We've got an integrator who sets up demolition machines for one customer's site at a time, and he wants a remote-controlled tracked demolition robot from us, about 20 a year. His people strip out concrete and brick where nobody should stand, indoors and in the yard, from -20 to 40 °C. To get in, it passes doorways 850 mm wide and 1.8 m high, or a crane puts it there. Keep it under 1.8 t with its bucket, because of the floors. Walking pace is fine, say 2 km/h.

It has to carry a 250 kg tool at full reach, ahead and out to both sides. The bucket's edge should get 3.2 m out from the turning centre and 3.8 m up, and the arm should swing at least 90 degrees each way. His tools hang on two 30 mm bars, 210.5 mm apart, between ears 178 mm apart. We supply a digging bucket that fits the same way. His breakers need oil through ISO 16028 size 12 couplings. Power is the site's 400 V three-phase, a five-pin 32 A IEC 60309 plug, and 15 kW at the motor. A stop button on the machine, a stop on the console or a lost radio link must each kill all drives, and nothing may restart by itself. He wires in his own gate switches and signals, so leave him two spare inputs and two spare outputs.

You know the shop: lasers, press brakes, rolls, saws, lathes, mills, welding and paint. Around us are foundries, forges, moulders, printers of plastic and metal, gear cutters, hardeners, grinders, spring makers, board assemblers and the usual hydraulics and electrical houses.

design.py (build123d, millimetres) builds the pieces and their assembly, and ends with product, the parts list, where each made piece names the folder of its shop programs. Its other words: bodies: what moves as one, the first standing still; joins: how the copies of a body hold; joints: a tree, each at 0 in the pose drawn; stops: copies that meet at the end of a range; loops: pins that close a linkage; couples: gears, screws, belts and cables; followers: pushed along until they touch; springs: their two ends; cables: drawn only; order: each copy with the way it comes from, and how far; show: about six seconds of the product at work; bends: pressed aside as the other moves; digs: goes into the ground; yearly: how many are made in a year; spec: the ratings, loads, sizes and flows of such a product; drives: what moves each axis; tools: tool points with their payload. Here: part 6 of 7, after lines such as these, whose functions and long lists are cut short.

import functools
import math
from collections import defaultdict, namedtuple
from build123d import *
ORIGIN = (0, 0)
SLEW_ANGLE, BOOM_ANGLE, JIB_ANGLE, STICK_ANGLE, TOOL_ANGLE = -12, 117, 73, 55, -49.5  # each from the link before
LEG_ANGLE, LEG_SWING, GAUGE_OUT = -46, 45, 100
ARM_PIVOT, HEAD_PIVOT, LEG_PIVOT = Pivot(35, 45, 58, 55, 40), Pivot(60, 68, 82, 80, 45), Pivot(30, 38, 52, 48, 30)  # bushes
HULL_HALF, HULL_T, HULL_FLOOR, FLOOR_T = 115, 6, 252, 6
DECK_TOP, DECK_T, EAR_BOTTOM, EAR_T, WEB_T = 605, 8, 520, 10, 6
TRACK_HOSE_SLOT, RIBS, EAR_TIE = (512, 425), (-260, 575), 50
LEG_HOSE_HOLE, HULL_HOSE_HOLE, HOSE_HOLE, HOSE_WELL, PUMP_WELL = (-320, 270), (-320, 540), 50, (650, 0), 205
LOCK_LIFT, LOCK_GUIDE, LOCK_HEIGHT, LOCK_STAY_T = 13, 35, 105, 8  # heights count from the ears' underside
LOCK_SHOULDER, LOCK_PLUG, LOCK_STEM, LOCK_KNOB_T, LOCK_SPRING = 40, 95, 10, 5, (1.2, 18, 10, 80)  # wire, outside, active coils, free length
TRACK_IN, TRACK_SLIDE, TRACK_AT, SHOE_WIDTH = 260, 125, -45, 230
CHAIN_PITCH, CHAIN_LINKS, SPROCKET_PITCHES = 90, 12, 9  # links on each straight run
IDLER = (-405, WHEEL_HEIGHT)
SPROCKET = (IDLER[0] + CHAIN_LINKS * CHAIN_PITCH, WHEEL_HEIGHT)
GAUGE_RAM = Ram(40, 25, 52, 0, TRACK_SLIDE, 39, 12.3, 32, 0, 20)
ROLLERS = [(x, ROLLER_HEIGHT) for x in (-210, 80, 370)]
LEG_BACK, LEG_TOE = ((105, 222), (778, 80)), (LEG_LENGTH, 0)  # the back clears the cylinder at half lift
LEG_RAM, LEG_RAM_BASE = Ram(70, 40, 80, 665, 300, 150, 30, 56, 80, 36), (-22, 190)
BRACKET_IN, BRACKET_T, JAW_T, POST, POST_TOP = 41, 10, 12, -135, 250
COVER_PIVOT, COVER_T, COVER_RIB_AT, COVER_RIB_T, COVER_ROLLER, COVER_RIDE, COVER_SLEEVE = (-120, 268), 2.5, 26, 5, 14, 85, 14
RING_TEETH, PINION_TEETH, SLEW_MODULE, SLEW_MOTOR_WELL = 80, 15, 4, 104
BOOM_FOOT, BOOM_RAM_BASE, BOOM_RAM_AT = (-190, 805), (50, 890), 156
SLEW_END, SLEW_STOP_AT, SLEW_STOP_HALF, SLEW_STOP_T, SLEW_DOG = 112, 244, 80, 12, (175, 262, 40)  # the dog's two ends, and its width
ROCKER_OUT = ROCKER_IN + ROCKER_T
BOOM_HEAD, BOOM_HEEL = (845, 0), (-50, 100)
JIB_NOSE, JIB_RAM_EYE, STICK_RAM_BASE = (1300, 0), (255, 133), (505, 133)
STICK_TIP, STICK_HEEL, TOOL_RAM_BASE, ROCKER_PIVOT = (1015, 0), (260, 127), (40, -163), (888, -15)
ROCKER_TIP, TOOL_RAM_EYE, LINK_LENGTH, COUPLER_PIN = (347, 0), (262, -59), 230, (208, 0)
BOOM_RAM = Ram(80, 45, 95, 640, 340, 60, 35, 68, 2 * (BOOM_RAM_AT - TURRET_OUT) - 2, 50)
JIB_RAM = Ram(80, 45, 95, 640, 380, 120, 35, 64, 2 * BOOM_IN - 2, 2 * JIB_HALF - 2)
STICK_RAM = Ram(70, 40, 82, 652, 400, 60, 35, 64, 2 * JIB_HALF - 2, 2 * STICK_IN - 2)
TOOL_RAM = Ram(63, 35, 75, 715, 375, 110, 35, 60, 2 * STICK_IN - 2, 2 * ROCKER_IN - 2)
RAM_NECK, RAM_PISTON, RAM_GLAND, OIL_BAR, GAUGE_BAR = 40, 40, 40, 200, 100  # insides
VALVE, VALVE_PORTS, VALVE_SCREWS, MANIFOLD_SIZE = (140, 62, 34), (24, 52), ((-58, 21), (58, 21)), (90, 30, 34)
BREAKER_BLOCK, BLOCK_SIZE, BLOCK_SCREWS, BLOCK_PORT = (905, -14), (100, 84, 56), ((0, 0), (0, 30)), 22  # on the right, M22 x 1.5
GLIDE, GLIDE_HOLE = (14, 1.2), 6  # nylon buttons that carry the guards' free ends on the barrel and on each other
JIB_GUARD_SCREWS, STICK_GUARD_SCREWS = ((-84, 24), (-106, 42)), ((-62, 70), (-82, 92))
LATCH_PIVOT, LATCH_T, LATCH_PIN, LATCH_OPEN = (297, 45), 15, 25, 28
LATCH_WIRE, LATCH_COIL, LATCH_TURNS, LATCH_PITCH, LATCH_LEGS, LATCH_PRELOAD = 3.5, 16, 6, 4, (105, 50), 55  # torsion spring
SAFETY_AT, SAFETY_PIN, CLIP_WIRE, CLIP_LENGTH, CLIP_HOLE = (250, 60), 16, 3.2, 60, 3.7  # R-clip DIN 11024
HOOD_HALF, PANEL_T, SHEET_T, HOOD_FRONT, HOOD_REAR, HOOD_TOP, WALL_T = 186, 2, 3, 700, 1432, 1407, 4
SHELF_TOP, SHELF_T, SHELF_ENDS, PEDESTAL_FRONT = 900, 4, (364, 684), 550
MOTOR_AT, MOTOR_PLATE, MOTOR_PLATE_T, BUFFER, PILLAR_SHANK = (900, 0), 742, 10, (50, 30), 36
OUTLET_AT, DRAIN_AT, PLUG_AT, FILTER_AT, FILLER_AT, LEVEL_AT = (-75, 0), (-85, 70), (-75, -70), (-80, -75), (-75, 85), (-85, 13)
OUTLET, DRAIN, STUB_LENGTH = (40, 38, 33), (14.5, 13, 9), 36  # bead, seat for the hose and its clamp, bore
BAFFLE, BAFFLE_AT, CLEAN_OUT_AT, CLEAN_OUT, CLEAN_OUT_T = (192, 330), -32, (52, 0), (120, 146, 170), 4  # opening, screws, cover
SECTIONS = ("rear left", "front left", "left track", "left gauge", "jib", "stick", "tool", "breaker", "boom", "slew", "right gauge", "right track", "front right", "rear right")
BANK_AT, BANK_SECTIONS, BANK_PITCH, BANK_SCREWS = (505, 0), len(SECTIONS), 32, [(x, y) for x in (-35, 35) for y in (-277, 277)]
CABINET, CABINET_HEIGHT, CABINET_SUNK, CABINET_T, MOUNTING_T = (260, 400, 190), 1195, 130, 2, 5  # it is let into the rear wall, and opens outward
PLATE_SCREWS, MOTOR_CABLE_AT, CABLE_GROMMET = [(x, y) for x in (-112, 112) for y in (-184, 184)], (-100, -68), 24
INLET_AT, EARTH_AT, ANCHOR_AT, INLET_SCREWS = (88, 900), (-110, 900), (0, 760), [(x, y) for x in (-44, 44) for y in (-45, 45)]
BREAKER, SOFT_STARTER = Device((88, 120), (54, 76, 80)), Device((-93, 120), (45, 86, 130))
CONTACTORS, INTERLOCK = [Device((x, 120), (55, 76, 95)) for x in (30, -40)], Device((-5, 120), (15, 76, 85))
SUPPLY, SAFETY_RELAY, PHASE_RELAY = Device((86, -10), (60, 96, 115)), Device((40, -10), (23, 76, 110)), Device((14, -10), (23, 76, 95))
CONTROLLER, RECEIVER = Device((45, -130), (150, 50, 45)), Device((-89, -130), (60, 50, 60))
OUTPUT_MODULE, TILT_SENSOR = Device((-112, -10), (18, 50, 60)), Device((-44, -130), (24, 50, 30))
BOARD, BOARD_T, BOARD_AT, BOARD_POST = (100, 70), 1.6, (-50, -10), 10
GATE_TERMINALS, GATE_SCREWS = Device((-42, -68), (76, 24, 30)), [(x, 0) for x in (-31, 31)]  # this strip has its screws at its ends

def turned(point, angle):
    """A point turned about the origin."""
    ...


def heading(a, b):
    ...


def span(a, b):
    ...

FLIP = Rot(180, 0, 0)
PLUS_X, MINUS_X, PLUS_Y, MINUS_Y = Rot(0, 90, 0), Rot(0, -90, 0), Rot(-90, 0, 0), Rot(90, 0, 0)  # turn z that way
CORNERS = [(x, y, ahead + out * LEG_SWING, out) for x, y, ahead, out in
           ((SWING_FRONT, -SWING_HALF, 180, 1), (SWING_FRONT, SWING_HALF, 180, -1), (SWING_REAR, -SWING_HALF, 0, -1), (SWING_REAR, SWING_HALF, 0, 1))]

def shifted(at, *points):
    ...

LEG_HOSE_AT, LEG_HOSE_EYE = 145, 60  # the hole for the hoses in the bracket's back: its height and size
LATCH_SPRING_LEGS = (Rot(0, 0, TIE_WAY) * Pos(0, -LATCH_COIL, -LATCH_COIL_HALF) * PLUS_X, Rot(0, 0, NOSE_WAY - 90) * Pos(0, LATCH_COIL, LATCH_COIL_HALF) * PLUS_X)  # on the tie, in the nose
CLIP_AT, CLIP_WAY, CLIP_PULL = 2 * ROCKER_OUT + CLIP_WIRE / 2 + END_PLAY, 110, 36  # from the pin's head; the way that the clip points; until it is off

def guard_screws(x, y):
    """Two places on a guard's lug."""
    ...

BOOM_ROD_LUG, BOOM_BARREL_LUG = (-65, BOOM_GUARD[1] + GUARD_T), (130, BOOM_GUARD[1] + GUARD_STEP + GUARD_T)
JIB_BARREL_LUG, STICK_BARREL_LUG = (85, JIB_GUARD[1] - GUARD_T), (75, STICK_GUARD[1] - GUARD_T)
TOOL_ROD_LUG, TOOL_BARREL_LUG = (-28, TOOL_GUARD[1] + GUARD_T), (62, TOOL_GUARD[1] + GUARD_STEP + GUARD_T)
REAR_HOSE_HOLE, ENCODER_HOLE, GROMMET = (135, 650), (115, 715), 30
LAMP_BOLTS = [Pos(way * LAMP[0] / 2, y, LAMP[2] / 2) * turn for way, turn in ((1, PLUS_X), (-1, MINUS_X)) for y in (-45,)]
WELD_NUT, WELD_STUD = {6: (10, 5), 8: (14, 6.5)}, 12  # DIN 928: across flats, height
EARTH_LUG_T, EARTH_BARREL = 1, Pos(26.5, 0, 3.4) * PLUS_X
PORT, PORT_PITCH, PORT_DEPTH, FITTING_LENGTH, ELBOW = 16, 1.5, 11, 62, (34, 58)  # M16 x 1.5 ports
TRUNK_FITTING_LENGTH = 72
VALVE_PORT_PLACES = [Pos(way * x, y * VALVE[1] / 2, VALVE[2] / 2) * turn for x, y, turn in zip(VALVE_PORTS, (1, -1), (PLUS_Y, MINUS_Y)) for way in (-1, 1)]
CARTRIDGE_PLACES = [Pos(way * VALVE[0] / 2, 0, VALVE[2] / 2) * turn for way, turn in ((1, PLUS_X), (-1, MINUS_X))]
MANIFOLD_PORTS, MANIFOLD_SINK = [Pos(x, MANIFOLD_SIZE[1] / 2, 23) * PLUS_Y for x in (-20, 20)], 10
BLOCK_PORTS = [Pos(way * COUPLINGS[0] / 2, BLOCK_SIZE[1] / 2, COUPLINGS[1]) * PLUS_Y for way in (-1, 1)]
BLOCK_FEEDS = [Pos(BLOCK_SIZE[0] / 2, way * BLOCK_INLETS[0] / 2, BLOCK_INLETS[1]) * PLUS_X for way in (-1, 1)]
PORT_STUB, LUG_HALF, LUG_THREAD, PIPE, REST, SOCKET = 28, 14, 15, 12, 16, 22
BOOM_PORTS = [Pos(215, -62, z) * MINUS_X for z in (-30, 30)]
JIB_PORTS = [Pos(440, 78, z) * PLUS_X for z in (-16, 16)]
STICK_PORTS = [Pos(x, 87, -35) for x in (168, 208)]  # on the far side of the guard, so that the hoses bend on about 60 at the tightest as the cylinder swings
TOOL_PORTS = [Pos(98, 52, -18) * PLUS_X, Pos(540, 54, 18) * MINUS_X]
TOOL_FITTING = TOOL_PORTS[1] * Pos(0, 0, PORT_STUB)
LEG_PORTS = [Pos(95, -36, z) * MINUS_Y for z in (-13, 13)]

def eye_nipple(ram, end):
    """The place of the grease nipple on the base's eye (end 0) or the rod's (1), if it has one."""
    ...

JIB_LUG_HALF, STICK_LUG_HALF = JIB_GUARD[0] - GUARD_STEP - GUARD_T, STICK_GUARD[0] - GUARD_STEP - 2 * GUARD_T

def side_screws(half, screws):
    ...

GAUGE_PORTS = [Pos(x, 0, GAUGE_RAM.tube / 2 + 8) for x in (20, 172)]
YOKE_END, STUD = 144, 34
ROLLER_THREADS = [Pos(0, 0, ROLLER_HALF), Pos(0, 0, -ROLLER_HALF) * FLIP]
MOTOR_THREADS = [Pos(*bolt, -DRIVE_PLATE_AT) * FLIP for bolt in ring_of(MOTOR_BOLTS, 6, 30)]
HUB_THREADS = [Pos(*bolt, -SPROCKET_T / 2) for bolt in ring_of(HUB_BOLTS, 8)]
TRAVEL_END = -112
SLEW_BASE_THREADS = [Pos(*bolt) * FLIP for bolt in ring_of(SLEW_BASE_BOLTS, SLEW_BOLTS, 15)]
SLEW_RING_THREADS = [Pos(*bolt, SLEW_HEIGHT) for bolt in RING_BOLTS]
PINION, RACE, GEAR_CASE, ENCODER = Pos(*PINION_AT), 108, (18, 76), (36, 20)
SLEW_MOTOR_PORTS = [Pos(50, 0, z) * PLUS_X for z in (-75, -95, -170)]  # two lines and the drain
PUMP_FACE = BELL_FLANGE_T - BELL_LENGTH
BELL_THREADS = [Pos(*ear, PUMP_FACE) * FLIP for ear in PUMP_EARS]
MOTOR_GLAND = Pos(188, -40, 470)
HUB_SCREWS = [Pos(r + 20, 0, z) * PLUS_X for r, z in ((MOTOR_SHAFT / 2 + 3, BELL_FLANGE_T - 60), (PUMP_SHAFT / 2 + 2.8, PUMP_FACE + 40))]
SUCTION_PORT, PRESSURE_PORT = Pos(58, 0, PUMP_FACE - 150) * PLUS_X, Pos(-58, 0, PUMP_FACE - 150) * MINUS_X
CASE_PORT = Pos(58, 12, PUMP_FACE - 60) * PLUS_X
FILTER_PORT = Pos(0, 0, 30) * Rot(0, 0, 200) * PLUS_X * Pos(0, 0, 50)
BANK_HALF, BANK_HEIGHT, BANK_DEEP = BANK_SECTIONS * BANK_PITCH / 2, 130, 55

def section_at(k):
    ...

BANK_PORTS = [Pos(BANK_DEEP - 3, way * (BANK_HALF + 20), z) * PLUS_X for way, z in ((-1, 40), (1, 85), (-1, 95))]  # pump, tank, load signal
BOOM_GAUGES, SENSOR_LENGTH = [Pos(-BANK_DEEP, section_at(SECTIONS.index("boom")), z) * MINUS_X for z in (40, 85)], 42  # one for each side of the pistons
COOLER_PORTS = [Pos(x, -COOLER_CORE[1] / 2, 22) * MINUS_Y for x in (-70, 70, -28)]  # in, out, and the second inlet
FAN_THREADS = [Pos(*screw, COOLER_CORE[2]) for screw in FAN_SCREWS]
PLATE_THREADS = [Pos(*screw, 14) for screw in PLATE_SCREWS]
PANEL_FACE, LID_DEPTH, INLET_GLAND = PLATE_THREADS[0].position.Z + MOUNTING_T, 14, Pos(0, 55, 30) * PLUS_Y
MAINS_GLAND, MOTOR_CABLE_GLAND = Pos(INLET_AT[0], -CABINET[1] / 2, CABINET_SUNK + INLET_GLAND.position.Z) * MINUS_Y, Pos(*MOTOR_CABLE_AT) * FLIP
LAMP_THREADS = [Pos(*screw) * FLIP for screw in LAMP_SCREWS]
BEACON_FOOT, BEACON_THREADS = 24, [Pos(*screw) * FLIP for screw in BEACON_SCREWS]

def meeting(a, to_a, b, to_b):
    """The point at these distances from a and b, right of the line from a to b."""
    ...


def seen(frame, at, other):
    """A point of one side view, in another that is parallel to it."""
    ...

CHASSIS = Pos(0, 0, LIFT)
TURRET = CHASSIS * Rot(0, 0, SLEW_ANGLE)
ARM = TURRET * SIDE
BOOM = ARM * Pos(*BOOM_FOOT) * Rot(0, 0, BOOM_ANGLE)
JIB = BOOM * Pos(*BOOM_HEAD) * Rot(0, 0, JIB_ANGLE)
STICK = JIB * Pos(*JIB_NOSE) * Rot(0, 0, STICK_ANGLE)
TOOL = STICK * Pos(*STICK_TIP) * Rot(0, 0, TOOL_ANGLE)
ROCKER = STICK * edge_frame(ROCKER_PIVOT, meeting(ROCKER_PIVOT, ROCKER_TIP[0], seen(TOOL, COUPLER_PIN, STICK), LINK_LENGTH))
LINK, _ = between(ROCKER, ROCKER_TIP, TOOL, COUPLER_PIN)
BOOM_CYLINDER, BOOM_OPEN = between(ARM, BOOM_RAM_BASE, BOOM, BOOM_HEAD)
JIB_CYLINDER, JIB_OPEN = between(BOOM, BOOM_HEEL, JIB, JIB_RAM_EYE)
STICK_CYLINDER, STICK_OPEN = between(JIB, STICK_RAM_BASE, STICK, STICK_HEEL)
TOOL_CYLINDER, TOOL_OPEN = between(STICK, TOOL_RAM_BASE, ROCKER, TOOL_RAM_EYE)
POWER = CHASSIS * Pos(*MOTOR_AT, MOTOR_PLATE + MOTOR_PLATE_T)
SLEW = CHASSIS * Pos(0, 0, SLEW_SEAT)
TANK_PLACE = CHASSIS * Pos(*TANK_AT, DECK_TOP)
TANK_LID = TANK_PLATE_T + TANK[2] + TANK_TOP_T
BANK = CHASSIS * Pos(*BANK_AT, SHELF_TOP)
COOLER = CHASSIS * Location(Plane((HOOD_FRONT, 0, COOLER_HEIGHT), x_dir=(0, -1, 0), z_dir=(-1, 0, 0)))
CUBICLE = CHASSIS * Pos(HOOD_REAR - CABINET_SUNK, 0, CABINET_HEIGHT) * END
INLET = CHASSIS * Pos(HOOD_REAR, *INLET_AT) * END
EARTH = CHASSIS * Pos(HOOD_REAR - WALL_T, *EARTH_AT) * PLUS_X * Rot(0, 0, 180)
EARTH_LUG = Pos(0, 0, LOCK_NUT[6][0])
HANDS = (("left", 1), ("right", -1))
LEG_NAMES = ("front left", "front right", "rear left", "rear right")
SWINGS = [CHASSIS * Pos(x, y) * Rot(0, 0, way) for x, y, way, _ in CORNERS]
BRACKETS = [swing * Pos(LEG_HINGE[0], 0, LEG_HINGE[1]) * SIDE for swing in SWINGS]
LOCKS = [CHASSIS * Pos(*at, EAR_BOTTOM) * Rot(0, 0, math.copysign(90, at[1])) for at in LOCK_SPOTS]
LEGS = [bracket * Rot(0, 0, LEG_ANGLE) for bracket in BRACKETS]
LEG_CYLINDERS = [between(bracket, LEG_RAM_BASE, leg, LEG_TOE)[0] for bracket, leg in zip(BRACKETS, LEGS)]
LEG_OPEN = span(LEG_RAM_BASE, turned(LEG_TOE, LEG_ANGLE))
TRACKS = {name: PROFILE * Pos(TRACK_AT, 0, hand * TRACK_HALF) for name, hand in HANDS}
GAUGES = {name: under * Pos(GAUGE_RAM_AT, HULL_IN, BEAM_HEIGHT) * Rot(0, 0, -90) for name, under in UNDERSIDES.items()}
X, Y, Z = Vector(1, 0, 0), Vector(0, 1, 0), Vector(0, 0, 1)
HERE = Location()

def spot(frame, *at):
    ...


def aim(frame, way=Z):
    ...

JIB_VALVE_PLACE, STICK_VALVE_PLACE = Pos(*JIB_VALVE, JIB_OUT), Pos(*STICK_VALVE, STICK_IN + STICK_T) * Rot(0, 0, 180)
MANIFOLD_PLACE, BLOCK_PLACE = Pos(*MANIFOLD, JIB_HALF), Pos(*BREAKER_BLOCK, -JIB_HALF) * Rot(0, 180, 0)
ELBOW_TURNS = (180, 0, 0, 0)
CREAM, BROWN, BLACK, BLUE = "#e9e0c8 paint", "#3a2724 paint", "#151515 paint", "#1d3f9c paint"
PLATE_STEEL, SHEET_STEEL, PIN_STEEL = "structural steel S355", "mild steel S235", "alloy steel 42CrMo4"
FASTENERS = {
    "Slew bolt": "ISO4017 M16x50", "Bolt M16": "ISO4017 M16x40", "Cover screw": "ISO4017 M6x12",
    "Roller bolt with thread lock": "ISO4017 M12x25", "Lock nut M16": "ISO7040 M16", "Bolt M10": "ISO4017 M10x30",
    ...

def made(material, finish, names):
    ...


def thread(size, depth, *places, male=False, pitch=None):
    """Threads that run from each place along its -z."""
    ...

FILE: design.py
def bought(name, finish, grams, *threads, material="steel"):
    return {"bought": name, "finish": finish, "material": material, "grams": grams, **({"threads": sum(threads, [])} if threads else {})}


def cylinder(piece, ram, finish, barrel_grams, rod_grams, barrel_screws=(), rod_screws=(), valves="hose-burst valves", eyes="bronze-bushed eyes", ports=(), sensed=False):
    name = f"hydraulic cylinder {ram.bore}/{ram.rod} x {ram.stroke}, double acting, {OIL_BAR} bar, with {eyes}, and {valves} in its ports" + ", stroke sensor 24 V CAN built in" * sensed
    barrel, rod = (thread(8, LUG_THREAD, *screws) + thread(6, 8, *eye_nipple(ram, end)) for end, screws in enumerate((barrel_screws, rod_screws)))
    barrel += thread(PORT, PORT_DEPTH, *ports, pitch=PORT_PITCH)
    return {f"{piece} barrel": bought(name, finish, barrel_grams, *[barrel] * bool(barrel)), f"{piece} rod": bought(name, "chrome", rod_grams, *[rod] * bool(rod))}


SLEW_DRIVE = f"slew drive: spur reducer {RING_TEETH}:{PINION_TEETH} on a sealed four-point ball bearing, 40 kN m tilting, with hydraulic motor 250 cm3, spring brake and multi-turn absolute encoder"
TRAVEL_DRIVE = "hydraulic travel drive, piston motor with planetary gearbox 37:1, spring brake and face seal, 1400 N m"
MAIN_MOTOR, PUMP = "induction motor IEC 160L B5, 400 V 15 kW, 4 poles, IP55, with PTC thermistors", "load-sensing axial piston pump 38 cm3 with power regulator, 250 bar, SAE B"
ROLLER_UNIT, IDLER_UNIT = "track roller, oil filled, with face seals", "track idler with yoke, recoil spring and grease tensioner"
COOLER_UNIT, WORK_LAMP, BEACON_UNIT = "oil cooler 5 kW with 2 bar bypass valve and suction fan 24 V 80 W", "LED work lamp 24 V 36 W, IP67", "LED beacon 24 V 10 W in a wire cage, IP65"
STOP_UNIT, CABINET_UNIT = "emergency stop button 22 mm, two break contacts 24 V 6 A, IP65", "steel enclosure with flush-mounting frame, latched lid and cable glands, IP65"
BREAKER_UNIT = "motor circuit breaker, three poles, 400 V 32 A, with lockable door handle"
PORT_THREAD = thread(PORT, 10, HERE, male=True, pitch=PORT_PITCH)

PIECES = {
    **made(PLATE_STEEL, CREAM, "Hull side, Hull floor, Hull rib, Front beam, Rear beam, Ear plate, Ear web, Ear tie, Deck, Swing tube, Deck skirt, Slew pad, Motor pillar, Hull cover"),
    **made(PLATE_STEEL, CREAM, "Lock stay, Belly hatch, Hose guard, Leg doubler, Lifting beam, Slew stop, Slew dog"),
    **made("PA12", "black plastic", "Sleeve liner"),
    **made("bearing steel 100Cr6", "steel", "Swing bush"),
    **made(SHEET_STEEL, CREAM, "Nose lid, Rear wall, Front post left, Front post right, Rear post left, Rear post right, Post cap, Panel clip, Pedestal, Bulkhead, Valve shelf"),
    **made(PLATE_STEEL, BLACK, "Beam sleeve, Sleeve sole, Sleeve collar, Carrier plate, Track beam, Beam pad, Gauge lug, Gauge base lug, Chain skid, Drive plate, Motor plate"),
    **made(PLATE_STEEL, CREAM, "Track side left, Track side right, Idler rail, Spring stop, Track end plate, Idler guard"),
    **made(SHEET_STEEL, "#8d8a80 paint", "Track hatch"),
    **made("wear steel 450 HB", BLACK, "Sprocket, Cutting edge, Side cutter"),
    **made(PLATE_STEEL, CREAM, "Lower jaw, Upper jaw, Bracket back, Bracket side, Leg tube, Lock guide, Cover lug, Pin keeper, Leg half left, Leg half right, Leg belly"),
    **made(PLATE_STEEL, CREAM, "Foot sole, Foot lug, Foot web"),
    **made(SHEET_STEEL, CREAM, "Leg cover, Cover rib, Cover skirt"),
    **made(SHEET_STEEL, "zinc steel", "Lock plug, Lock knob, Lock bail, Cover spacer, Cover sleeve, Cover roller, Set collar, Mounting plate"),
    **made("stainless steel 304", "stainless steel", "Lock spring, Liner shim"),
    **made("spring steel", "zinc steel", "Latch spring"),
    **made(PLATE_STEEL, CREAM, "Turret plate, Turret inner lug, Turret outer lug, Turret back, Turret brace, Turret shelf, Pin collar"),
    **made(PLATE_STEEL, CREAM, "Boom side, Boom front, Boom back, Boom heel plate, Boom head plate, Boom foot tube, Boom head boss, Hose guide"),
    **made(PLATE_STEEL, CREAM, "Jib side, Jib top, Jib belly, Jib cheek, Jib tail tube, Jib nose tube, Cover standoff"),
    **made(PLATE_STEEL, CREAM, "Stick side, Stick top, Stick belly, Stick head plate, Stick ring, Stick tip plate, Rocker tube, Tool tube, Rocker, Link side, Link web"),
    **made(PLATE_STEEL, CREAM, "Coupler side, Coupler floor, Coupler nose, Coupler collar, Latch, Latch rod"),
    **made(PLATE_STEEL, BLACK, "Bucket shell, Bucket beam, Bucket side, Bucket ear, Bucket bar"),
    **made(PIN_STEEL, "zinc steel", "Boom foot pin, Boom heel pin, Boom head pin, Turret pin, Jib pin, Stick pin, Rocker pin, Coupler pin"),
    **made(PIN_STEEL, "zinc steel", "Swing pin, Leg pin, Lock pin, Latch pin, Safety pin"),
    **made("phosphor bronze", "phosphor bronze", "Arm bush, Head bush, Leg bush"),
    **made(SHEET_STEEL, BROWN, "Boom rod guard left, Boom rod guard right, Boom barrel guard left, Boom barrel guard right, Boom guard cap, Jib cover"),
    **made(SHEET_STEEL, BROWN, "Jib barrel guard, Jib rod guard, Stick barrel guard, Stick rod guard, Stick rod hood, Tool barrel guard, Tool rod guard"),
    **made(SHEET_STEEL, BROWN, "Wing guard left, Wing guard right, Cap tail"),
    **made(SHEET_STEEL, CREAM, "Side panel, Roof, Wing left, Wing right, Box front, Box side, Box back, Box hatch, Front grille, Lamp guard"),
    **made(SHEET_STEEL, CREAM, "Cap bracket, Cap top, Cap side, Cap mesh, Hood lug, Wing hatch, Stop plate"),
    **made(SHEET_STEEL, BLACK, "Tank floor, Tank wall, Tank baffle, Panel stay, Tank top, Tank outlet, Drain stub"),
    **made("FR4", "green plastic", "Driver board"),
    **{name: {"bought": standard} for name, standard in FASTENERS.items()},
    **cylinder("Boom cylinder", BOOM_RAM, BROWN, 11500, 8600, guard_screws(*BOOM_BARREL_LUG), guard_screws(*BOOM_ROD_LUG), sensed=True),
    **cylinder("Jib cylinder", JIB_RAM, BROWN, 12500, 10500, guard_screws(*JIB_BARREL_LUG), side_screws(JIB_LUG_HALF, JIB_GUARD_SCREWS), sensed=True),
    **cylinder("Stick cylinder", STICK_RAM, BROWN, 9800, 9000, guard_screws(*STICK_BARREL_LUG), side_screws(STICK_LUG_HALF, STICK_GUARD_SCREWS), sensed=True),
    **cylinder("Tool cylinder", TOOL_RAM, CREAM, 9500, 6800, guard_screws(*TOOL_BARREL_LUG), guard_screws(*TOOL_ROD_LUG), ports=[TOOL_FITTING]),
    **cylinder("Leg cylinder", LEG_RAM, BLACK, 9000, 6300, valves="pilot-operated check valves"),
    **cylinder("Gauge cylinder", GAUGE_RAM, BLACK, 2200, 1300, valves="pilot-operated check valves", eyes="spherical bearings"),
    "Slew housing": bought(SLEW_DRIVE, BLACK, 25000, thread(16, 30, *SLEW_BASE_THREADS)),
    "Slew ring": bought(SLEW_DRIVE, CREAM, 18000, thread(16, 30, *SLEW_RING_THREADS)),
    "Slew pinion": bought(SLEW_DRIVE, "steel", 1200),
    "Slew motor": bought(SLEW_DRIVE, BLACK, 9000),
    "Slew motor rotor": bought(SLEW_DRIVE, "steel", 1300),
    "Slew encoder": bought(SLEW_DRIVE, "aluminium", 80, material="aluminium"),
    "Travel motor": bought(TRAVEL_DRIVE, BLACK, 13000, thread(10, 15, *MOTOR_THREADS)),
    "Travel hub": bought(TRAVEL_DRIVE, BLACK, 10000, thread(10, 16, *HUB_THREADS)),
    "Track chain": bought(f"steel track chain, pitch {CHAIN_PITCH}, with {SHOE_WIDTH} mm grouser shoes", BLACK, 63000),
    "Idler wheel": bought(IDLER_UNIT, BLACK, 11000),
    "Idler yoke": bought(IDLER_UNIT, BLACK, 5000),
    "Track tensioner": bought(IDLER_UNIT, BLACK, 4200, thread(16, STUD - 8, Pos(0, 0, STUD), male=True)),
    "Roller shaft": bought(ROLLER_UNIT, BLACK, 900, thread(12, 24, *ROLLER_THREADS)),
    "Roller wheel": bought(ROLLER_UNIT, BLACK, 3600),
    "Motor stator": bought(MAIN_MOTOR, "#44607c paint", 82000),
    "Motor rotor": bought(MAIN_MOTOR, "steel", 30000),
    "Jaw coupling": bought("jaw coupling 42/55 with a 92 Shore spider, keyed", "steel", 3200, thread(8, 19, *HUB_SCREWS)),
    "Bell housing": bought("bell housing 350, IEC B5 to SAE B", "aluminium", 5200, thread(12, 20, *BELL_THREADS), material="aluminium"),
    "Pump body": bought(PUMP, BLACK, 14000),
    "Pump rotor": bought(PUMP, "steel", 3500),
    "Motor buffer": bought("rubber buffer 50 x 30, two studs M10 x 28", "black rubber", 130, thread(10, 28, HERE, Pos(0, 0, BUFFER[1]) * FLIP, male=True), material="rubber NR"),
    "Return filter": bought("tank-top return filter, 10 micron, 90 l/min, with bypass valve and oil temperature sensor", "aluminium", 1200, material="aluminium"),
    "Filler breather": bought("filler breather with strainer and dipstick", "zinc steel", 250),
    "Clean-out cover": bought(f"hydraulic reservoir clean-out cover {CLEAN_OUT[2]}, with its gasket", "zinc steel", 700),
    "Level switch": bought("capacitive oil level switch 24 V, M12, with its seal", "stainless steel", 110, thread(12, 10, HERE, male=True)),
    "Drain plug": bought("magnetic drain plug M12, with its sealing ring", "zinc steel", 25, thread(12, 9, HERE, male=True)),
    "Valve bank": bought(f"load-sensing proportional valve bank, {BANK_SECTIONS} sections, 24 V 1 A coils, relief valve {OIL_BAR} bar and pressure sensor", BLACK, 42000,
                         thread(10, 12, *BOOM_GAUGES, pitch=1)),
    "Oil cooler": bought(COOLER_UNIT, "aluminium", 4500, thread(6, 12, *FAN_THREADS), material="aluminium"),
    "Cooler fan": bought(COOLER_UNIT, "black plastic", 1300, material="PA6"),
    "Holding valve": bought("dual counterbalance valve block, 60 l/min, 350 bar", BLUE, 2000, thread(PORT, PORT_DEPTH, *VALVE_PORT_PLACES, *CARTRIDGE_PLACES, pitch=PORT_PITCH)),
    "Valve cartridge": bought("counterbalance valve cartridge M16 x 1.5", "zinc steel", 90, PORT_THREAD),
    "Hose manifold": bought("two-line junction block M16 x 1.5", CREAM, 620, thread(PORT, PORT_DEPTH, *MANIFOLD_PORTS, pitch=PORT_PITCH)),
    "Hose fitting": bought("hose fitting DN8, straight, M16 x 1.5", "zinc steel", 95, PORT_THREAD),
    "Breaker block": bought("two-line junction block M22 x 1.5", CREAM, 3200, thread(BLOCK_PORT, PORT_DEPTH, *BLOCK_PORTS, *BLOCK_FEEDS, pitch=PORT_PITCH)),
    "Quick coupling": bought("flat-face quick coupling ISO 16028 size 12, M22 x 1.5", "zinc steel", 430, thread(BLOCK_PORT, 10, HERE, male=True, pitch=PORT_PITCH)),
    "Breaker fitting": bought("hose fitting DN12, straight, M22 x 1.5", "zinc steel", 190, thread(BLOCK_PORT, 10, HERE, male=True, pitch=PORT_PITCH)),
    "Hose elbow": bought("hose fitting DN8, 90 degrees, M16 x 1.5", "zinc steel", 130, PORT_THREAD),
    "Grease nipple": bought("straight cone nipple for grease, M6 x 1", "zinc steel", 3, thread(6, 5.5, HERE, male=True)),
    "Large grease nipple": bought("straight cone nipple for grease, M10 x 1", "zinc steel", 7, thread(10, 5.5, HERE, male=True, pitch=1)),
    "Weld nut": bought("square weld nut DIN 928 M6", CREAM, 3, thread(6, WELD_NUT[6][1], FLIP)),
    "Large weld nut": bought("square weld nut DIN 928 M8", CREAM, 7, thread(8, WELD_NUT[8][1], FLIP)),
    "R clip": {**bought("R-clip 3.2 mm, for 12 to 16 mm pin, DIN11024, zinc-plated", "zinc steel", 9, material="spring steel"), "flexible": True},
    "Earth nut": {"bought": "ISO4032 M6"},
    "Earth lug": bought("tubular cable lug M6, 6 mm2", "tin", 2, material="copper, tinned"),
    "Weld stud": bought(f"weld stud ISO 13918 PT M6 x {WELD_STUD}", "steel", 3, thread(6, WELD_STUD, HERE, male=True)),
    "Rubber grommet": {**bought("rubber grommet for a 30 mm hole, 30 x 20, 4 mm panel", "black rubber", 4, material="rubber"), "flexible": True},
    "Cable grommet": {**bought("rubber grommet for a 24 mm hole, 24 x 16, 5 mm panel", "black rubber", 3, material="rubber"), "flexible": True},
    **{f"{name} grommet": {**bought(f"rubber grommet for a {hole} mm hole, {hole} x {hole - 10}, {panel} mm panel", "black rubber", grams, material="rubber NBR"), "flexible": True}
       for name, hole, panel, grams in (("Pedestal", HOSE_HOLE, WALL_T, 16), ("Hull", HOSE_HOLE, HULL_T, 18), ("Deck", HOSE_HOLE, DECK_T, 20), ("Bracket", LEG_HOSE_EYE, BRACKET_T, 26))},
    "Inspection plug": bought("rubber plug for a 25 mm hole", "black rubber", 3, material="rubber NBR"),
    "Large washer": bought("large washer ISO7093 M10, 30 x 2.5", "zinc steel", 12),
    "Liner washer": bought("large washer ISO7093 M6, 18 x 1.6", "zinc steel", 3),
    "Hard washer": bought("washer ISO7089 M16, 30 x 3, 300 HV", "zinc steel", 11),
    "Guard glide": bought(f"push-in nylon glide {GLIDE[0]} x {GLIDE[1]} for a {GLIDE_HOLE} mm hole", "black plastic", 0.3, material="PA6"),
    "Pressure sensor": bought("pressure transmitter 0 to 400 bar, 24 V, 4 to 20 mA, M10 x 1, IP67", "stainless steel", 60, thread(10, 9, HERE, male=True, pitch=1)),
    "Load pin": bought(f"load pin {LEG_PIVOT.pin} mm, 100 kN, 0.5 %, 24 V, 4 to 20 mA, IP67, with keeper slot and side cable", "stainless steel", 620, material="stainless steel 420"),
    "Cabinet box": bought(CABINET_UNIT, "light grey paint", 5600, thread(6, 10, *PLATE_THREADS)),
    "Cabinet lid": bought(CABINET_UNIT, "light grey paint", 1800),
    "Motor breaker": bought(BREAKER_UNIT, "light grey plastic", 450, material="PA6"),
    "Main switch": bought(BREAKER_UNIT, "red plastic", 90, material="PA6"),
    "Soft starter": bought("soft starter, 400 V 32 A, 15 kW, with current limit, bypass contacts and thermistor input, control 24 V", "dark grey plastic", 700, material="PA6"),
    "Radio receiver": bought("safety radio receiver 433 MHz, 24 V, CAN, with two stop contacts and a start contact, PL d", "yellow plastic", 350, material="PA6"),
    "Contactor": bought("contactor, three poles, 400 V 32 A, coil 24 V", "dark grey plastic", 550, material="PA6"),
    "Contactor interlock": bought("mechanical interlock for two contactors, with two break contacts 24 V 6 A", "dark grey plastic", 60, material="PA6"),
    "Phase relay": bought("phase sequence relay 400 V, with a make contact 24 V 3 A for each sense of rotation; both open on a lost phase", "light grey plastic", 150, material="PA6"),
    "Safety relay": bought("safety relay, two channels, monitored manual reset, 24 V", "yellow plastic", 200, material="PA6"),
    "Gate terminals": bought("terminal strip, eight poles, 24 V 6 A, with two links", "light grey plastic", 60, material="PA6"),
    "Power supply": bought("power supply 400 V to 24 V 20 A, fused", "aluminium", 1100, material="aluminium"),
    "Controller": bought(f"mobile controller, 24 V, CAN, {2 * BANK_SECTIONS} PWM valve drivers of 2 A, 12 inputs", "black plastic", 700, material="PA6"),
    "Output module": bought("CAN module, 24 V, 8 switching outputs of 0.5 A, 4 inputs", "light grey plastic", 110, material="PA6"),
    "Tilt sensor": bought("two-axis tilt sensor, 24 V, CAN, 0.3 degrees", "black plastic", 90, material="PA6"),
    "Board post": bought("hexagon standoff M3 x 10, male and female", "brass", 2, thread(3, 6, HERE, male=True), thread(3, 7, Pos(0, 0, BOARD_POST)), material="brass"),
    "Power inlet": bought("wall-mounted appliance inlet IEC 60309 with housing and gland, 400 V 32 A, five pins, IP67", "red plastic", 550, material="PA6"),
    "Cable anchor": bought("eye bolt DIN 580 M10", "zinc steel", 110, thread(10, 17, HERE, male=True)),
    "Lamp body": bought(WORK_LAMP, "aluminium", 750, thread(6, 12, *LAMP_THREADS), thread(8, LUG_THREAD, *LAMP_BOLTS), material="aluminium"),
    "Lamp lens": bought(WORK_LAMP, "clear", 60, material="PC"),
    "Beacon base": bought(BEACON_UNIT, BLACK, 380, thread(6, 12, *BEACON_THREADS), material="aluminium"),
    "Beacon lens": bought(BEACON_UNIT, "#f0500a plastic", 110, material="PC"),
    "Stop button": bought(STOP_UNIT, "#d8321e plastic", 35, material="PA6"),
    "Stop contacts": bought(STOP_UNIT, "black plastic", 35, material="PA6"),
    "Aerial": bought("radio aerial 433 MHz, stud M12", "black plastic", 40, thread(12, 18, HERE, male=True), material="ABS"),
}

# ================================================================ Joints and drives
JOINTS, LOOPS, COUPLES, DRIVES, FOLLOWERS, SPRINGS = [], [], [], [], [], []
CUSHION = 2  # the controller ends the strokes of boom, jib and stick this much short of the cylinders' ends; tool and legs run to theirs, but are given the same


def hinge(name, on, frame, at=ORIGIN, moves=None, **more):
    JOINTS.append({"name": name, "type": "hinge", "on": on, "moves": moves or name, "at": spot(frame, *at), "axis": aim(frame), **more})


def slide(name, on, frame, way, travel, moves=None, **more):
    JOINTS.append({"name": name, "type": "slide", "on": on, "moves": moves or name, "at": spot(frame, 0, 0), "axis": aim(frame, way), "range": travel, **more})


def drive(joint, fixed, moving, peak, speed):
    """Peak is at the relief valve's pressure, and rated at 0.8 of it."""
    DRIVES.append({"joint": joint, "by": [fixed, moving], "rated": round(0.8 * peak, -1), "peak": round(peak, -1), "speed": speed, "brake": True})


def swing_of(ram, pivot, base, eye):
    """What a cylinder's stroke turns a link by, each way from the drawn pose."""
    a, b = span(pivot, base), span(pivot, eye)
    way = math.copysign(1, (heading(pivot, eye) - heading(pivot, base) + 180) % 360 - 180)
    short, drawn, long = (math.degrees(math.acos((a * a + b * b - c * c) / (2 * a * b)))
                          for c in (ram.closed + CUSHION, span(base, eye), ram.closed + ram.stroke - CUSHION))
    return sorted(round(way * (end - drawn), 1) for end in (short, long))


def force_of(ram, pulls=False):
    return OIL_BAR / 10 * math.pi / 4 * (ram.bore ** 2 - pulls * ram.rod ** 2)


def torque_of(ram, swing, pulls=False):
    # In N m, the way that lifts. It varies with the lever, and is given as its mean over the stroke
    return force_of(ram, pulls) * ram.stroke / 1000 / math.radians(swing[1] - swing[0])


def ram_joints(name, ram, on, works, frame, length):
    hinge(f"{name} barrel", on, frame)
    slide(f"{name} rod", f"{name} barrel", frame, X, [round(ram.closed - length, 2), round(ram.closed + ram.stroke - length, 2)])
    LOOPS.append({"between": [f"{name} rod", works], "at": spot(frame, length, 0), "axis": aim(frame)})


def tool_turn(rocker_turn):
    tip = seen(ROCKER * Rot(0, 0, rocker_turn), ROCKER_TIP, STICK)
    return round(heading(STICK_TIP, meeting(tip, LINK_LENGTH, STICK_TIP, COUPLER_PIN[0])) - TOOL_ANGLE, 1)


SLEW_RANGE = [-SLEW_END - SLEW_ANGLE, SLEW_END - SLEW_ANGLE]
BOOM_RANGE = swing_of(BOOM_RAM, BOOM_FOOT, BOOM_RAM_BASE, seen(BOOM, BOOM_HEAD, ARM))
JIB_RANGE = swing_of(JIB_RAM, BOOM_HEAD, BOOM_HEEL, seen(JIB, JIB_RAM_EYE, BOOM))
STICK_RANGE = swing_of(STICK_RAM, JIB_NOSE, STICK_RAM_BASE, seen(STICK, STICK_HEEL, JIB))
TOOL_RANGE = sorted(map(tool_turn, swing_of(TOOL_RAM, ROCKER_PIVOT, TOOL_RAM_BASE, seen(ROCKER, TOOL_RAM_EYE, STICK))))
LEG_RANGE = swing_of(LEG_RAM, ORIGIN, LEG_RAM_BASE, turned(LEG_TOE, LEG_ANGLE))
FOOT_RANGE = [-39.5, 70]  # a foot swings until it meets its leg

hinge("slew", "frame", SLEW, moves="turret", range=SLEW_RANGE)  # the controller slows it before each stop, by the encoder, which keeps its count without power
hinge("slew pinion", "frame", SLEW * PINION)
COUPLES.append({"follows": "slew pinion", "drive": "slew", "ratio": -RING_TEETH / PINION_TEETH, "between": ["Slew pinion-1", "Slew ring-1"], "unit": True})
drive("slew", "Slew motor-1", "Slew motor rotor-1", 3000, 34)  # at 175 bar the motor gives 590 N m at the pinion
hinge("boom", "turret", BOOM, range=BOOM_RANGE)
hinge("jib", "boom", JIB, range=JIB_RANGE)
hinge("stick", "jib", STICK, range=STICK_RANGE)
hinge("tool", "stick", TOOL, range=TOOL_RANGE)
slide("safety clip", "tool", TOOL * Pos(*SAFETY_AT, CLIP_AT - ROCKER_OUT) * Rot(0, 0, CLIP_WAY), -X, [0, CLIP_PULL], loose=True)
slide("safety pin", "tool", TOOL * Pos(*SAFETY_AT), -Z, [0, CLIP_AT + 15], loose=True, after={"safety clip": CLIP_PULL})
hinge("latch", "tool", TOOL, LATCH_PIVOT, range=[0, LATCH_OPEN], after={"safety clip": CLIP_PULL, "safety pin": CLIP_AT + 15})
TIPS = [spot(TOOL * Pos(*LATCH_PIVOT) * leg, 0, 0, length) for leg, length in zip(LATCH_SPRING_LEGS, LATCH_LEGS)]
SPRINGS.append({"copy": "Latch spring-1", "from": ["latch", TIPS[0]], "to": ["tool", TIPS[1]]})
hinge("rocker", "stick", ROCKER)
hinge("link", "rocker", LINK)
LOOPS.append({"between": ["link", "tool"], "at": spot(TOOL, *COUPLER_PIN), "axis": aim(TOOL)})
for name, hand in HANDS:
    ram_joints(f"{name} boom", BOOM_RAM, "turret", "boom", BOOM_CYLINDER * Pos(0, 0, hand * BOOM_RAM_AT), BOOM_OPEN)
ram_joints("jib", JIB_RAM, "boom", "jib", JIB_CYLINDER, JIB_OPEN)
ram_joints("stick", STICK_RAM, "jib", "stick", STICK_CYLINDER, STICK_OPEN)
ram_joints("tool", TOOL_RAM, "stick", "rocker", TOOL_CYLINDER, TOOL_OPEN)

drive("boom", "Boom cylinder barrel-1", "Boom cylinder rod-1", 2 * torque_of(BOOM_RAM, BOOM_RANGE, pulls=True), 20)
drive("jib", "Jib cylinder barrel-1", "Jib cylinder rod-1", torque_of(JIB_RAM, JIB_RANGE), 22)
drive("stick", "Stick cylinder barrel-1", "Stick cylinder rod-1", torque_of(STICK_RAM, STICK_RANGE), 28)
drive("tool", "Tool cylinder barrel-1", "Tool cylinder rod-1", torque_of(TOOL_RAM, TOOL_RANGE, pulls=True), 50)
hinge("pump shaft", "frame", POWER)
DRIVES.append({"joint": "pump shaft", "by": ["Motor stator-1", "Motor rotor-1"], "rated": 98, "peak": 240, "speed": 8760})

for k, (name, hand) in enumerate(HANDS, 1):
    track = f"{name} track"
    slide(f"{name} gauge", "frame", GAUGES[name], X, [-GAUGE_OUT, TRACK_SLIDE - GAUGE_OUT], moves=track)
    drive(f"{name} gauge", f"Gauge cylinder barrel-{k}", f"Gauge cylinder rod-{k}", force_of(GAUGE_RAM, pulls=True) * GAUGE_BAR / OIL_BAR, 40)
    hinge(f"{name} sprocket", track, TRACKS[name], SPROCKET)
    drive(f"{name} sprocket", f"Travel motor-{k}", f"Travel hub-{k}", 1400, 300)
    hinge(f"{name} idler", track, TRACKS[name], IDLER)
    COUPLES.append({"follows": f"{name} idler", "drive": f"{name} sprocket", "between": [f"Idler wheel-{k}", f"Sprocket-{k}"], "belt": f"Track chain-{k}"})
    for n, roller in enumerate(ROLLERS, 1):
        hinge(f"{name} roller {n}", track, TRACKS[name], roller)

for k, name in enumerate(LEG_NAMES):
    bracket, leg, n = f"{name} bracket", f"{name} leg", k + 1
    hinge(f"{name} swing", "frame", SWINGS[k], moves=bracket, range=[-LEG_SWING, LEG_SWING], holds_by=[f"Lock pin-{n}", f"Lower jaw-{n}"],
          after={leg: LEG_RANGE[1], f"{name} lock": LOCK_LIFT})
    slide(f"{name} lock", "frame", LOCKS[k], Z, [0, LOCK_LIFT])
    SPRINGS.append({"copy": f"Lock spring-{n}", "from": [f"{name} lock", spot(LOCKS[k], 0, 0, LOCK_SHOULDER)], "to": ["frame", spot(LOCKS[k], 0, 0, LOCK_PLUG)]})
    hinge(leg, bracket, LEGS[k], range=LEG_RANGE)
    ram_joints(leg, LEG_RAM, bracket, leg, LEG_CYLINDERS[k], LEG_OPEN)
    drive(leg, f"Leg cylinder barrel-{n}", f"Leg cylinder rod-{n}", torque_of(LEG_RAM, LEG_RANGE), 16)
    hinge(f"{name} foot", leg, LEGS[k], LEG_TOE, slack=True, range=FOOT_RANGE, after={leg: 30})
    hinge(f"{name} cover", bracket, BRACKETS[k], COVER_PIVOT, range=[0, 150])
    FOLLOWERS.append({"joint": f"{name} cover", "between": [f"Cover roller-{2 * n - 1}", f"Leg half left-{n}"], "toward": -1})

# ================================================================ Hoses and cables
CABLES = []
HOSE, WIDE_HOSE, LEAK_HOSE, WRAPPED, BUNDLE, CORD = 13, 16, 10, 16, 28, 6  # outside diameters; spiral wrap is smooth
TRUNK, RETURN_HOSE, SUCTION_HOSE = 20, 28, 50  # outside diameters of DN12, DN20 and DN38
BOOM_LANES = (55, 41.5, 28, 14.5, 1, -12.5, -29.5, -50)
FREE = None  # for a corner in a loop that hangs between two bodies


def on(body, frame, *corners):
    return [(body, (frame * Pos(*corner)).position) for corner in corners]


def fixed(*corners):
    return on("frame", CHASSIS, *corners)


def out_of(body, port, start, lead):
    """The end of a hose on a port, and the first corner beyond it."""
    return on(body, port, (0, 0, start), (0, 0, start + lead))


def lay(diameter, *stretches, finish="black rubber", widest=8):
    """A hose or cable through corners, each rounded as widely as its neighbours leave room for."""
    bodies, corners = zip(*sum(stretches, []))
    ways = [(b - a).normalized() for a, b in zip(corners, corners[1:])]
    halves = [0, *(math.tan(math.radians(a.get_angle(b)) / 2) for a, b in zip(ways, ways[1:])), 0]
    rooms = [(b - a).length / max(s + t, 1e-6) for a, b, s, t in zip(corners, corners[1:], halves, halves[1:])]
    points = [(bodies[0], corners[0], ways[0])]
    for k in range(1, len(ways)):
        back = halves[k] * min(rooms[k - 1], rooms[k], widest * diameter)
        points += [(bodies[k] or bodies[k - 1], corners[k] - ways[k - 1] * back, ways[k - 1]), (bodies[k] or bodies[k + 1], corners[k] + ways[k] * back, ways[k])]
    points = [point for point in points if point[0]] + [(bodies[-1], corners[-1], ways[-1])]
    points = [a for a, b in zip(points, points[1:]) if (a[1] - b[1]).length > 1] + points[-1:]
    CABLES.append({"d": diameter, "finish": finish, "through": [[body, [round(v, 1) for v in at], [round(v, 3) for v in way]] for body, at, way in points]})


LANE_WIDTHS = [{"breaker": TRUNK, "boom": WIDE_HOSE}.get(section, HOSE) + 1 for section in SECTIONS]
LANES = {section: sum(LANE_WIDTHS[:k]) + (LANE_WIDTHS[k] - sum(LANE_WIDTHS)) / 2 for k, section in enumerate(SECTIONS)}
COOLER_INLET = (CHASSIS.inverse() * COOLER * COOLER_PORTS[2] * Pos(0, 0, 16)).position


def from_bank(section, line):
    """From a section's port, over its coils and down through the shelf. The breaker's return passes no spool: it goes to the cooler's second inlet."""
    if section == "breaker" and line:
        return fixed(tuple(COOLER_INLET), (COOLER_INLET.X, COOLER_INLET.Y, SHELF_TOP))
    y, far = section_at(SECTIONS.index(section)), line or section == "breaker"
    port, top, drop = BANK_AT[0] + 22 - 44 * far, SHELF_TOP + BANK_HEIGHT + 14, 630 + 20 * line
    return fixed((port, y, top), (port, y, top + 50 + 22 * far), (drop, 0.75 * y, top + 50 + 22 * far), (drop, 0.75 * y, SHELF_TOP - 30))


def into_hull(section, line, height):
    """On down through the deck, to where it turns forward; also gives the y of its lane."""
    y, drop = LANES[section], 630 + 20 * line
    return from_bank(section, line) + fixed((drop, y, 700), (drop, y, height - 20 * line)), y


def into_turret(section, line):
    """Along the hull, under the slew motor, and up the slew ring's bore, where it twists."""
    way, y = into_hull(section, line, 402)
    x = 10 - 20 * line
    return way + fixed((x, y, 402 - 20 * line)), (x, y)


GUARDED_LANE = HULL_HALF + HOSE / 2 + 2


def travel_port(name, hand, x, y):
    return TRACKS[name] * Pos(SPROCKET[0] + x, SPROCKET[1] + y, hand * TRAVEL_END) * (FLIP if hand > 0 else HERE)


def to_front_bracket(k, x, rise, across):
    """From inside the hull, out through its side, up through the deck, and in a bow over the swing pin."""
    hand, (_, y) = math.copysign(1, CORNERS[k][1]), LEG_HOSE_HOLE
    return (fixed((x, hand * 66, HULL_HOSE_HOLE[1] + rise), (x, hand * (y - rise), HULL_HOSE_HOLE[1] + rise), (x, hand * (y - rise), 660 - rise), (-420, hand * (305 - rise), 700 - rise))
            + on("frame", BRACKETS[k], (-205, 160, across)))


def to_rear_bracket(k, y, rise, across):
    """Out through the pedestal's front, and round in a loop that is the slack for the bracket's swing."""
    hand, z = math.copysign(1, CORNERS[k][1]), REAR_HOSE_HOLE[1] + rise
    return fixed((490, hand * y, z), (490, hand * (y + 105), z + 45)) + on("frame", BRACKETS[k], (-225, 160 + rise / 2, across))


def lay_chassis_hoses(line):
    side = 1 - 2 * line
    for k, name in enumerate(LEG_NAMES):
        hand = math.copysign(1, CORNERS[k][1])
        across = 7 * hand * (side if k < 2 else -side)
        if k < 2:
            way, y = into_hull(name, line, 500)
            way += fixed((-225, y, 500 - 20 * line)) + to_front_bracket(k, HULL_HOSE_HOLE[0] + 4, 7 * side, across)
        else:
            way = from_bank(name, line) + fixed((630 + 20 * line, hand * REAR_HOSE_HOLE[0], REAR_HOSE_HOLE[1] + 7 * side)) + to_rear_bracket(k, REAR_HOSE_HOLE[0], 7 * side, across)
        loop = on(f"{name} bracket", BRACKETS[k], (-110, 160, across)) + on(FREE, BRACKETS[k], (-114, -16, 2 * across), (-32, -16, 2 * across))  # the slack for raising the leg
        lay(HOSE, way, loop, out_of(f"{name} leg barrel", LEG_CYLINDERS[k] * LEG_PORTS[across > 0], PORT_STUB, 20)[::-1], widest=3.05)
    for name, hand in HANDS:
        way, y = into_hull(f"{name} track", line, 500)
        slot, port = 480 - 40 * line, travel_port(name, hand, -22 * side, 0)
        x, out = TRACK_HOSE_SLOT[0] - 19 + 17 * line, -hand * GUARDED_LANE
        lay(HOSE, way, fixed((TRACK_HOSE_SLOT[0] + 20, y, slot), (x, out, slot - 15), (x, out, 240)), on(FREE, port, (0, 0, 115)), on(f"{name} track", port, (0, 0, 0)), widest=3.4)
        way, y = into_hull(f"{name} gauge", line, 355)
        lay(HOSE, way, fixed((400, y, 355 - 20 * line)), out_of("frame", GAUGES[name] * GAUGE_PORTS[line], 0, 109 - 20 * line)[::-1])
    way, y = into_hull("slew", line, 500)
    lay(HOSE, way, fixed((410, y, 500 - 20 * line)), out_of("frame", SLEW * PINION * SLEW_MOTOR_PORTS[line], 0, 70)[::-1], widest=3.4)


def lay_arm_hoses(line):
    side = 1 - 2 * line
    way, (x, y) = into_turret("boom", line)
    tee = on("turret", TURRET, (x + 4, y + 4, 620))
    lay(WIDE_HOSE, way, tee)
    for name, hand in HANDS:
        port, window = BOOM_CYLINDER * Pos(0, 0, hand * BOOM_RAM_AT) * BOOM_PORTS[(hand > 0) == line], (75 - 30 * line, 790 - 16 * line)
        lay(HOSE, tee, on("turret", TURRET, (x + 4 + 17 * (hand + 1), y + 4, window[1]), (window[0], -hand * 70, window[1]),
                                           (window[0] + 45, -hand * (BOOM_RAM_AT - 30 * side), window[1])),
            out_of(f"{name} boom barrel", port, PORT_STUB, 215)[::-1])
    for k, section in enumerate(("jib", "stick", "tool", "breaker")):
        way, (x, y) = into_turret(section, line)
        z = BOOM_LANES[2 * k + line]
        way += on("turret", TURRET, (x, y, 640), (x, y, 800)) + on(FREE, ARM, (55, 1125, z))  # this loop is the slack for boom and jib
        way += on("boom", BOOM, (345, -114, z), (760, -66, z)) + on(FREE, BOOM, (895, -80, z)) + on(FREE, JIB, (-5, -95, z)) + on("jib", JIB, (150, -91 if section == "breaker" else -88, z))
        if section == "jib":
            port = JIB * JIB_VALVE_PLACE * VALVE_PORT_PLACES[2 + line]
            lay(HOSE, way, on("jib", JIB, (260 + 110 * line, -88, 76 - 14 * line)), out_of("jib", port, FITTING_LENGTH, 58)[::-1])
        elif section == "tool":
            lay(HOSE, way, on("jib", JIB, (800, -85, z), (900, -85, 20 + z), (985, -82, 73), (1035, -62 + 4 * side, 74), (1060, -60 + 4 * side, 74)))
        elif section == "stick":
            port = JIB * MANIFOLD_PLACE * Pos(-20 * side, -MANIFOLD_SIZE[1] / 2, 17) * MINUS_Y
            lay(HOSE, way, on("jib", JIB, (470 + 110 * line, -88, z), (630 + 60 * line, -87, 70)), out_of("jib", port, 0, 45)[::-1], widest=3.4)
        else:
            x, port = 330 - 110 * line, JIB * BLOCK_PLACE * BLOCK_FEEDS[line]
            lay(TRUNK, way, on("jib", JIB, (x, -91, z), (x + 110, -90, -72)), out_of("jib", port, TRUNK_FITTING_LENGTH, 150 - 70 * line)[::-1], widest=5)
    rise = JIB_CYLINDER * Pos(JIB_OPEN, 0)
    lay(WRAPPED, out_of("jib", JIB * JIB_VALVE_PLACE * VALVE_PORT_PLACES[line], FITTING_LENGTH, 45),
        on("jib rod", rise, (-178 - 10 * line, 172 + 18 * line, 83), (-178 - 10 * line, 172 + 18 * line, -20 - 18 * line), (-72 + 10 * line, 172 + 18 * line, -20 - 18 * line),
           (-72 + 10 * line, 72, -20 - 18 * line)), out_of("jib barrel", JIB_CYLINDER * JIB_PORTS[1 - line], PORT_STUB, 60)[::-1])
    lay(WRAPPED + 2, out_of("jib", JIB * MANIFOLD_PLACE * MANIFOLD_PORTS[line], FITTING_LENGTH, 45),
        out_of("stick barrel", STICK_CYLINDER * STICK_PORTS[line], PORT_STUB, 98)[::-1], widest=3.5)


def lay_tool_hoses():
    """Two hoses in one spiral wrap arch over the stick's pivot to its holding valve."""
    elbows = [STICK * STICK_VALVE_PLACE * port * Rot(0, 0, turn) * Pos(0, 0, ELBOW[0]) * PLUS_X for port, turn in zip(VALVE_PORT_PLACES, ELBOW_TURNS)]
    lay(BUNDLE, on("jib", JIB, (1050, -60, 74), (1225, -60, 74)), on(FREE, STICK, (-110, -205, 105)), on("stick", STICK, (60, -215, 122), (105, 30, 122), (165, 42, 100)))
    lay(WRAPPED, on("stick", STICK, (150, 34, 101)), out_of("stick", elbows[3], ELBOW[1], 18)[::-1])
    lay(WRAPPED, on("stick", STICK, (150, 44, 105), (235, 62, 98)), out_of("stick", elbows[2], ELBOW[1], 25)[::-1])
    lay(HOSE, out_of("stick", elbows[1], ELBOW[1], 72), on("stick", STICK, (154, -114, 8)), out_of("tool barrel", TOOL_CYLINDER * TOOL_FITTING, FITTING_LENGTH, 60)[::-1])
    lay(HOSE, out_of("stick", elbows[0], ELBOW[1], 60), on("stick", STICK, (450, -97, -18)), out_of("tool barrel", TOOL_CYLINDER * TOOL_PORTS[0], PORT_STUB, 90)[::-1])


def lay_pump_hoses():
    pump, tank, signal = [BANK * port for port in BANK_PORTS]
    lay(SUCTION_HOSE, out_of("frame", TANK_PLACE * Pos(*OUTLET_AT) * FLIP, STUB_LENGTH, 152), on("frame", POWER * SUCTION_PORT, (0, 0, 20)))
    lay(TRUNK, out_of("frame", pump, 18, 100), fixed((675, 0, 940), (675, 0, 417)), on("frame", POWER * PRESSURE_PORT, (0, 0, 20)))
    lay(9, out_of("frame", signal, 18, 100), fixed((675, -30, 995), (675, -30, 500)), on("frame", POWER, (-92, -30, PUMP_FACE - 67)), widest=4)
    lay(RETURN_HOSE, out_of("frame", tank, 18, 103), out_of("frame", COOLER * COOLER_PORTS[0], 16, 143)[::-1])
    lay(RETURN_HOSE, out_of("frame", COOLER * COOLER_PORTS[1], 16, 108), fixed((848, -168, 1020), (970, -168, 997)),
        out_of("frame", TANK_PLACE * Pos(*FILTER_AT, TANK_LID) * FILTER_PORT, 0, 50)[::-1], widest=3.05)


def lay_drains():
    """The cases of the pump and of the three motors drain straight into the tank."""
    tee = fixed((1040, 30, 507))
    lay(TRUNK, out_of("frame", TANK_PLACE * Pos(*DRAIN_AT) * FLIP, STUB_LENGTH, 62), tee, on("frame", POWER * CASE_PORT, (0, 0, 20)), widest=3.05)
    for name, hand in HANDS:
        lay(LEAK_HOSE, out_of(f"{name} track", travel_port(name, hand, 0, 28), 0, 115)[:1], on(FREE, travel_port(name, hand, 0, 28), (0, 0, 115)),
            fixed((528, -hand * GUARDED_LANE, 240), (528, -hand * GUARDED_LANE, 385), (528, -hand * 72, 400), (1000, -hand * 72, 400)), tee, widest=3.1)
    lay(LEAK_HOSE, out_of("frame", SLEW * PINION * SLEW_MOTOR_PORTS[2], 0, 90), fixed((470, 72, 420), (600, 72, 400)))


TERMINAL, LOOM_DEPTH, LOOM_TOP = 9, 172, CABINET[1] / 2 - 21
BOARD_OUTLETS, BOARD_INLETS = [(x, 28) for x in (-30, -10, 10, 30)], [(-26, -28), (18, -28)]  # lamp, lamp, fan, beacon; supply, signals


def terminal(device, x, end):
    """The screw terminals lie on the steps above (end 1) and below (-1) a device's front."""
    return device.at[0] + x, device.at[1] + end * device.size[1] * 0.39, PANEL_FACE + device.size[2] * 0.7


def board_plug(at):
    return *shifted(BOARD_AT, at)[0], PANEL_FACE + BOARD_POST + BOARD_T + TERMINAL


def wire_cabinet():
    forward, reverse = CONTACTORS
    gates = [(GATE_TERMINALS.at[0] + x, GATE_TERMINALS.at[1], PANEL_FACE + GATE_TERMINALS.size[2]) for x in (-12, 12)]
    mains = terminal(BREAKER, 0, -1)
    lay(18, on("frame", INLET * INLET_GLAND, (0, 0, 12)), on("frame", CUBICLE, (*mains[:2], MAINS_GLAND.position.Z), mains), widest=3.4)
    motor = terminal(SOFT_STARTER, -7, -1)
    lay(16, on("frame", CUBICLE, motor, (*motor[:2], 163), (*MOTOR_CABLE_AT, 163), (*MOTOR_CABLE_AT, -85)), fixed((1200, -70, 1290)),
        out_of("frame", POWER * MOTOR_GLAND, 0, 68)[::-1], widest=3.1)
    power = ((10, terminal(BREAKER, 20, 1), terminal(forward, 14, 1), 120), (10, terminal(forward, -4, 1), terminal(reverse, 4, 1), 120),
             (10, terminal(forward, 10, -1), terminal(reverse, 0, -1), 150), (10, terminal(reverse, -18, -1), terminal(SOFT_STARTER, 0, 1), 178),
             (CORD, terminal(BREAKER, -20, 1), terminal(SUPPLY, -22, 1), 130), (CORD, terminal(SUPPLY, -10, 1), terminal(PHASE_RELAY, 6, 1), 142))
    coils = ((4, terminal(SAFETY_RELAY, -7, 1), terminal(PHASE_RELAY, -6, 1), 122), (4, terminal(PHASE_RELAY, -6, -1), terminal(INTERLOCK, 3, -1), 128),
             (4, terminal(INTERLOCK, -3, 1), terminal(forward, -20, -1), 136), (4, terminal(INTERLOCK, 3, 1), terminal(reverse, 20, -1), 130),
             (4, terminal(INTERLOCK, -3, -1), terminal(SAFETY_RELAY, 0, 1), 134))
    control = ((4, terminal(SUPPLY, 22, 1), terminal(SAFETY_RELAY, 7, 1), 155), (5, terminal(SAFETY_RELAY, 8, -1), terminal(CONTROLLER, 15, 1), 115),
               (5, terminal(SUPPLY, 10, -1), terminal(CONTROLLER, 55, 1), 118), (5, terminal(SUPPLY, -10, -1), board_plug(BOARD_INLETS[0]), 142),
               (5, terminal(RECEIVER, 20, 1), gates[0], 115), (5, gates[1], terminal(SAFETY_RELAY, -8, -1), 115), (5, terminal(RECEIVER, 15, -1), terminal(CONTROLLER, -65, -1), 80),
               (4, terminal(CONTROLLER, -55, 1), terminal(TILT_SENSOR, 0, 1), 70), (5, terminal(CONTROLLER, -68, 1), terminal(OUTPUT_MODULE, 4, -1), 84),
               (4, terminal(OUTPUT_MODULE, 4, 1), board_plug(BOARD_INLETS[1]), 95), (4, terminal(OUTPUT_MODULE, -4, 1), terminal(SOFT_STARTER, 14, -1), 135))
    for diameter, a, b, depth in power + coils + control:
        lay(diameter, on("frame", CUBICLE, a, (*a[:2], depth), (*b[:2], depth), b), finish="dark grey rubber")
    lay(5, out_of("frame", EARTH * FLIP * EARTH_LUG * EARTH_BARREL, 0, CABINET_HEIGHT - CABINET[1] / 2 - EARTH_AT[1] - EARTH_BARREL.position.X), finish="#9ab520 plastic")
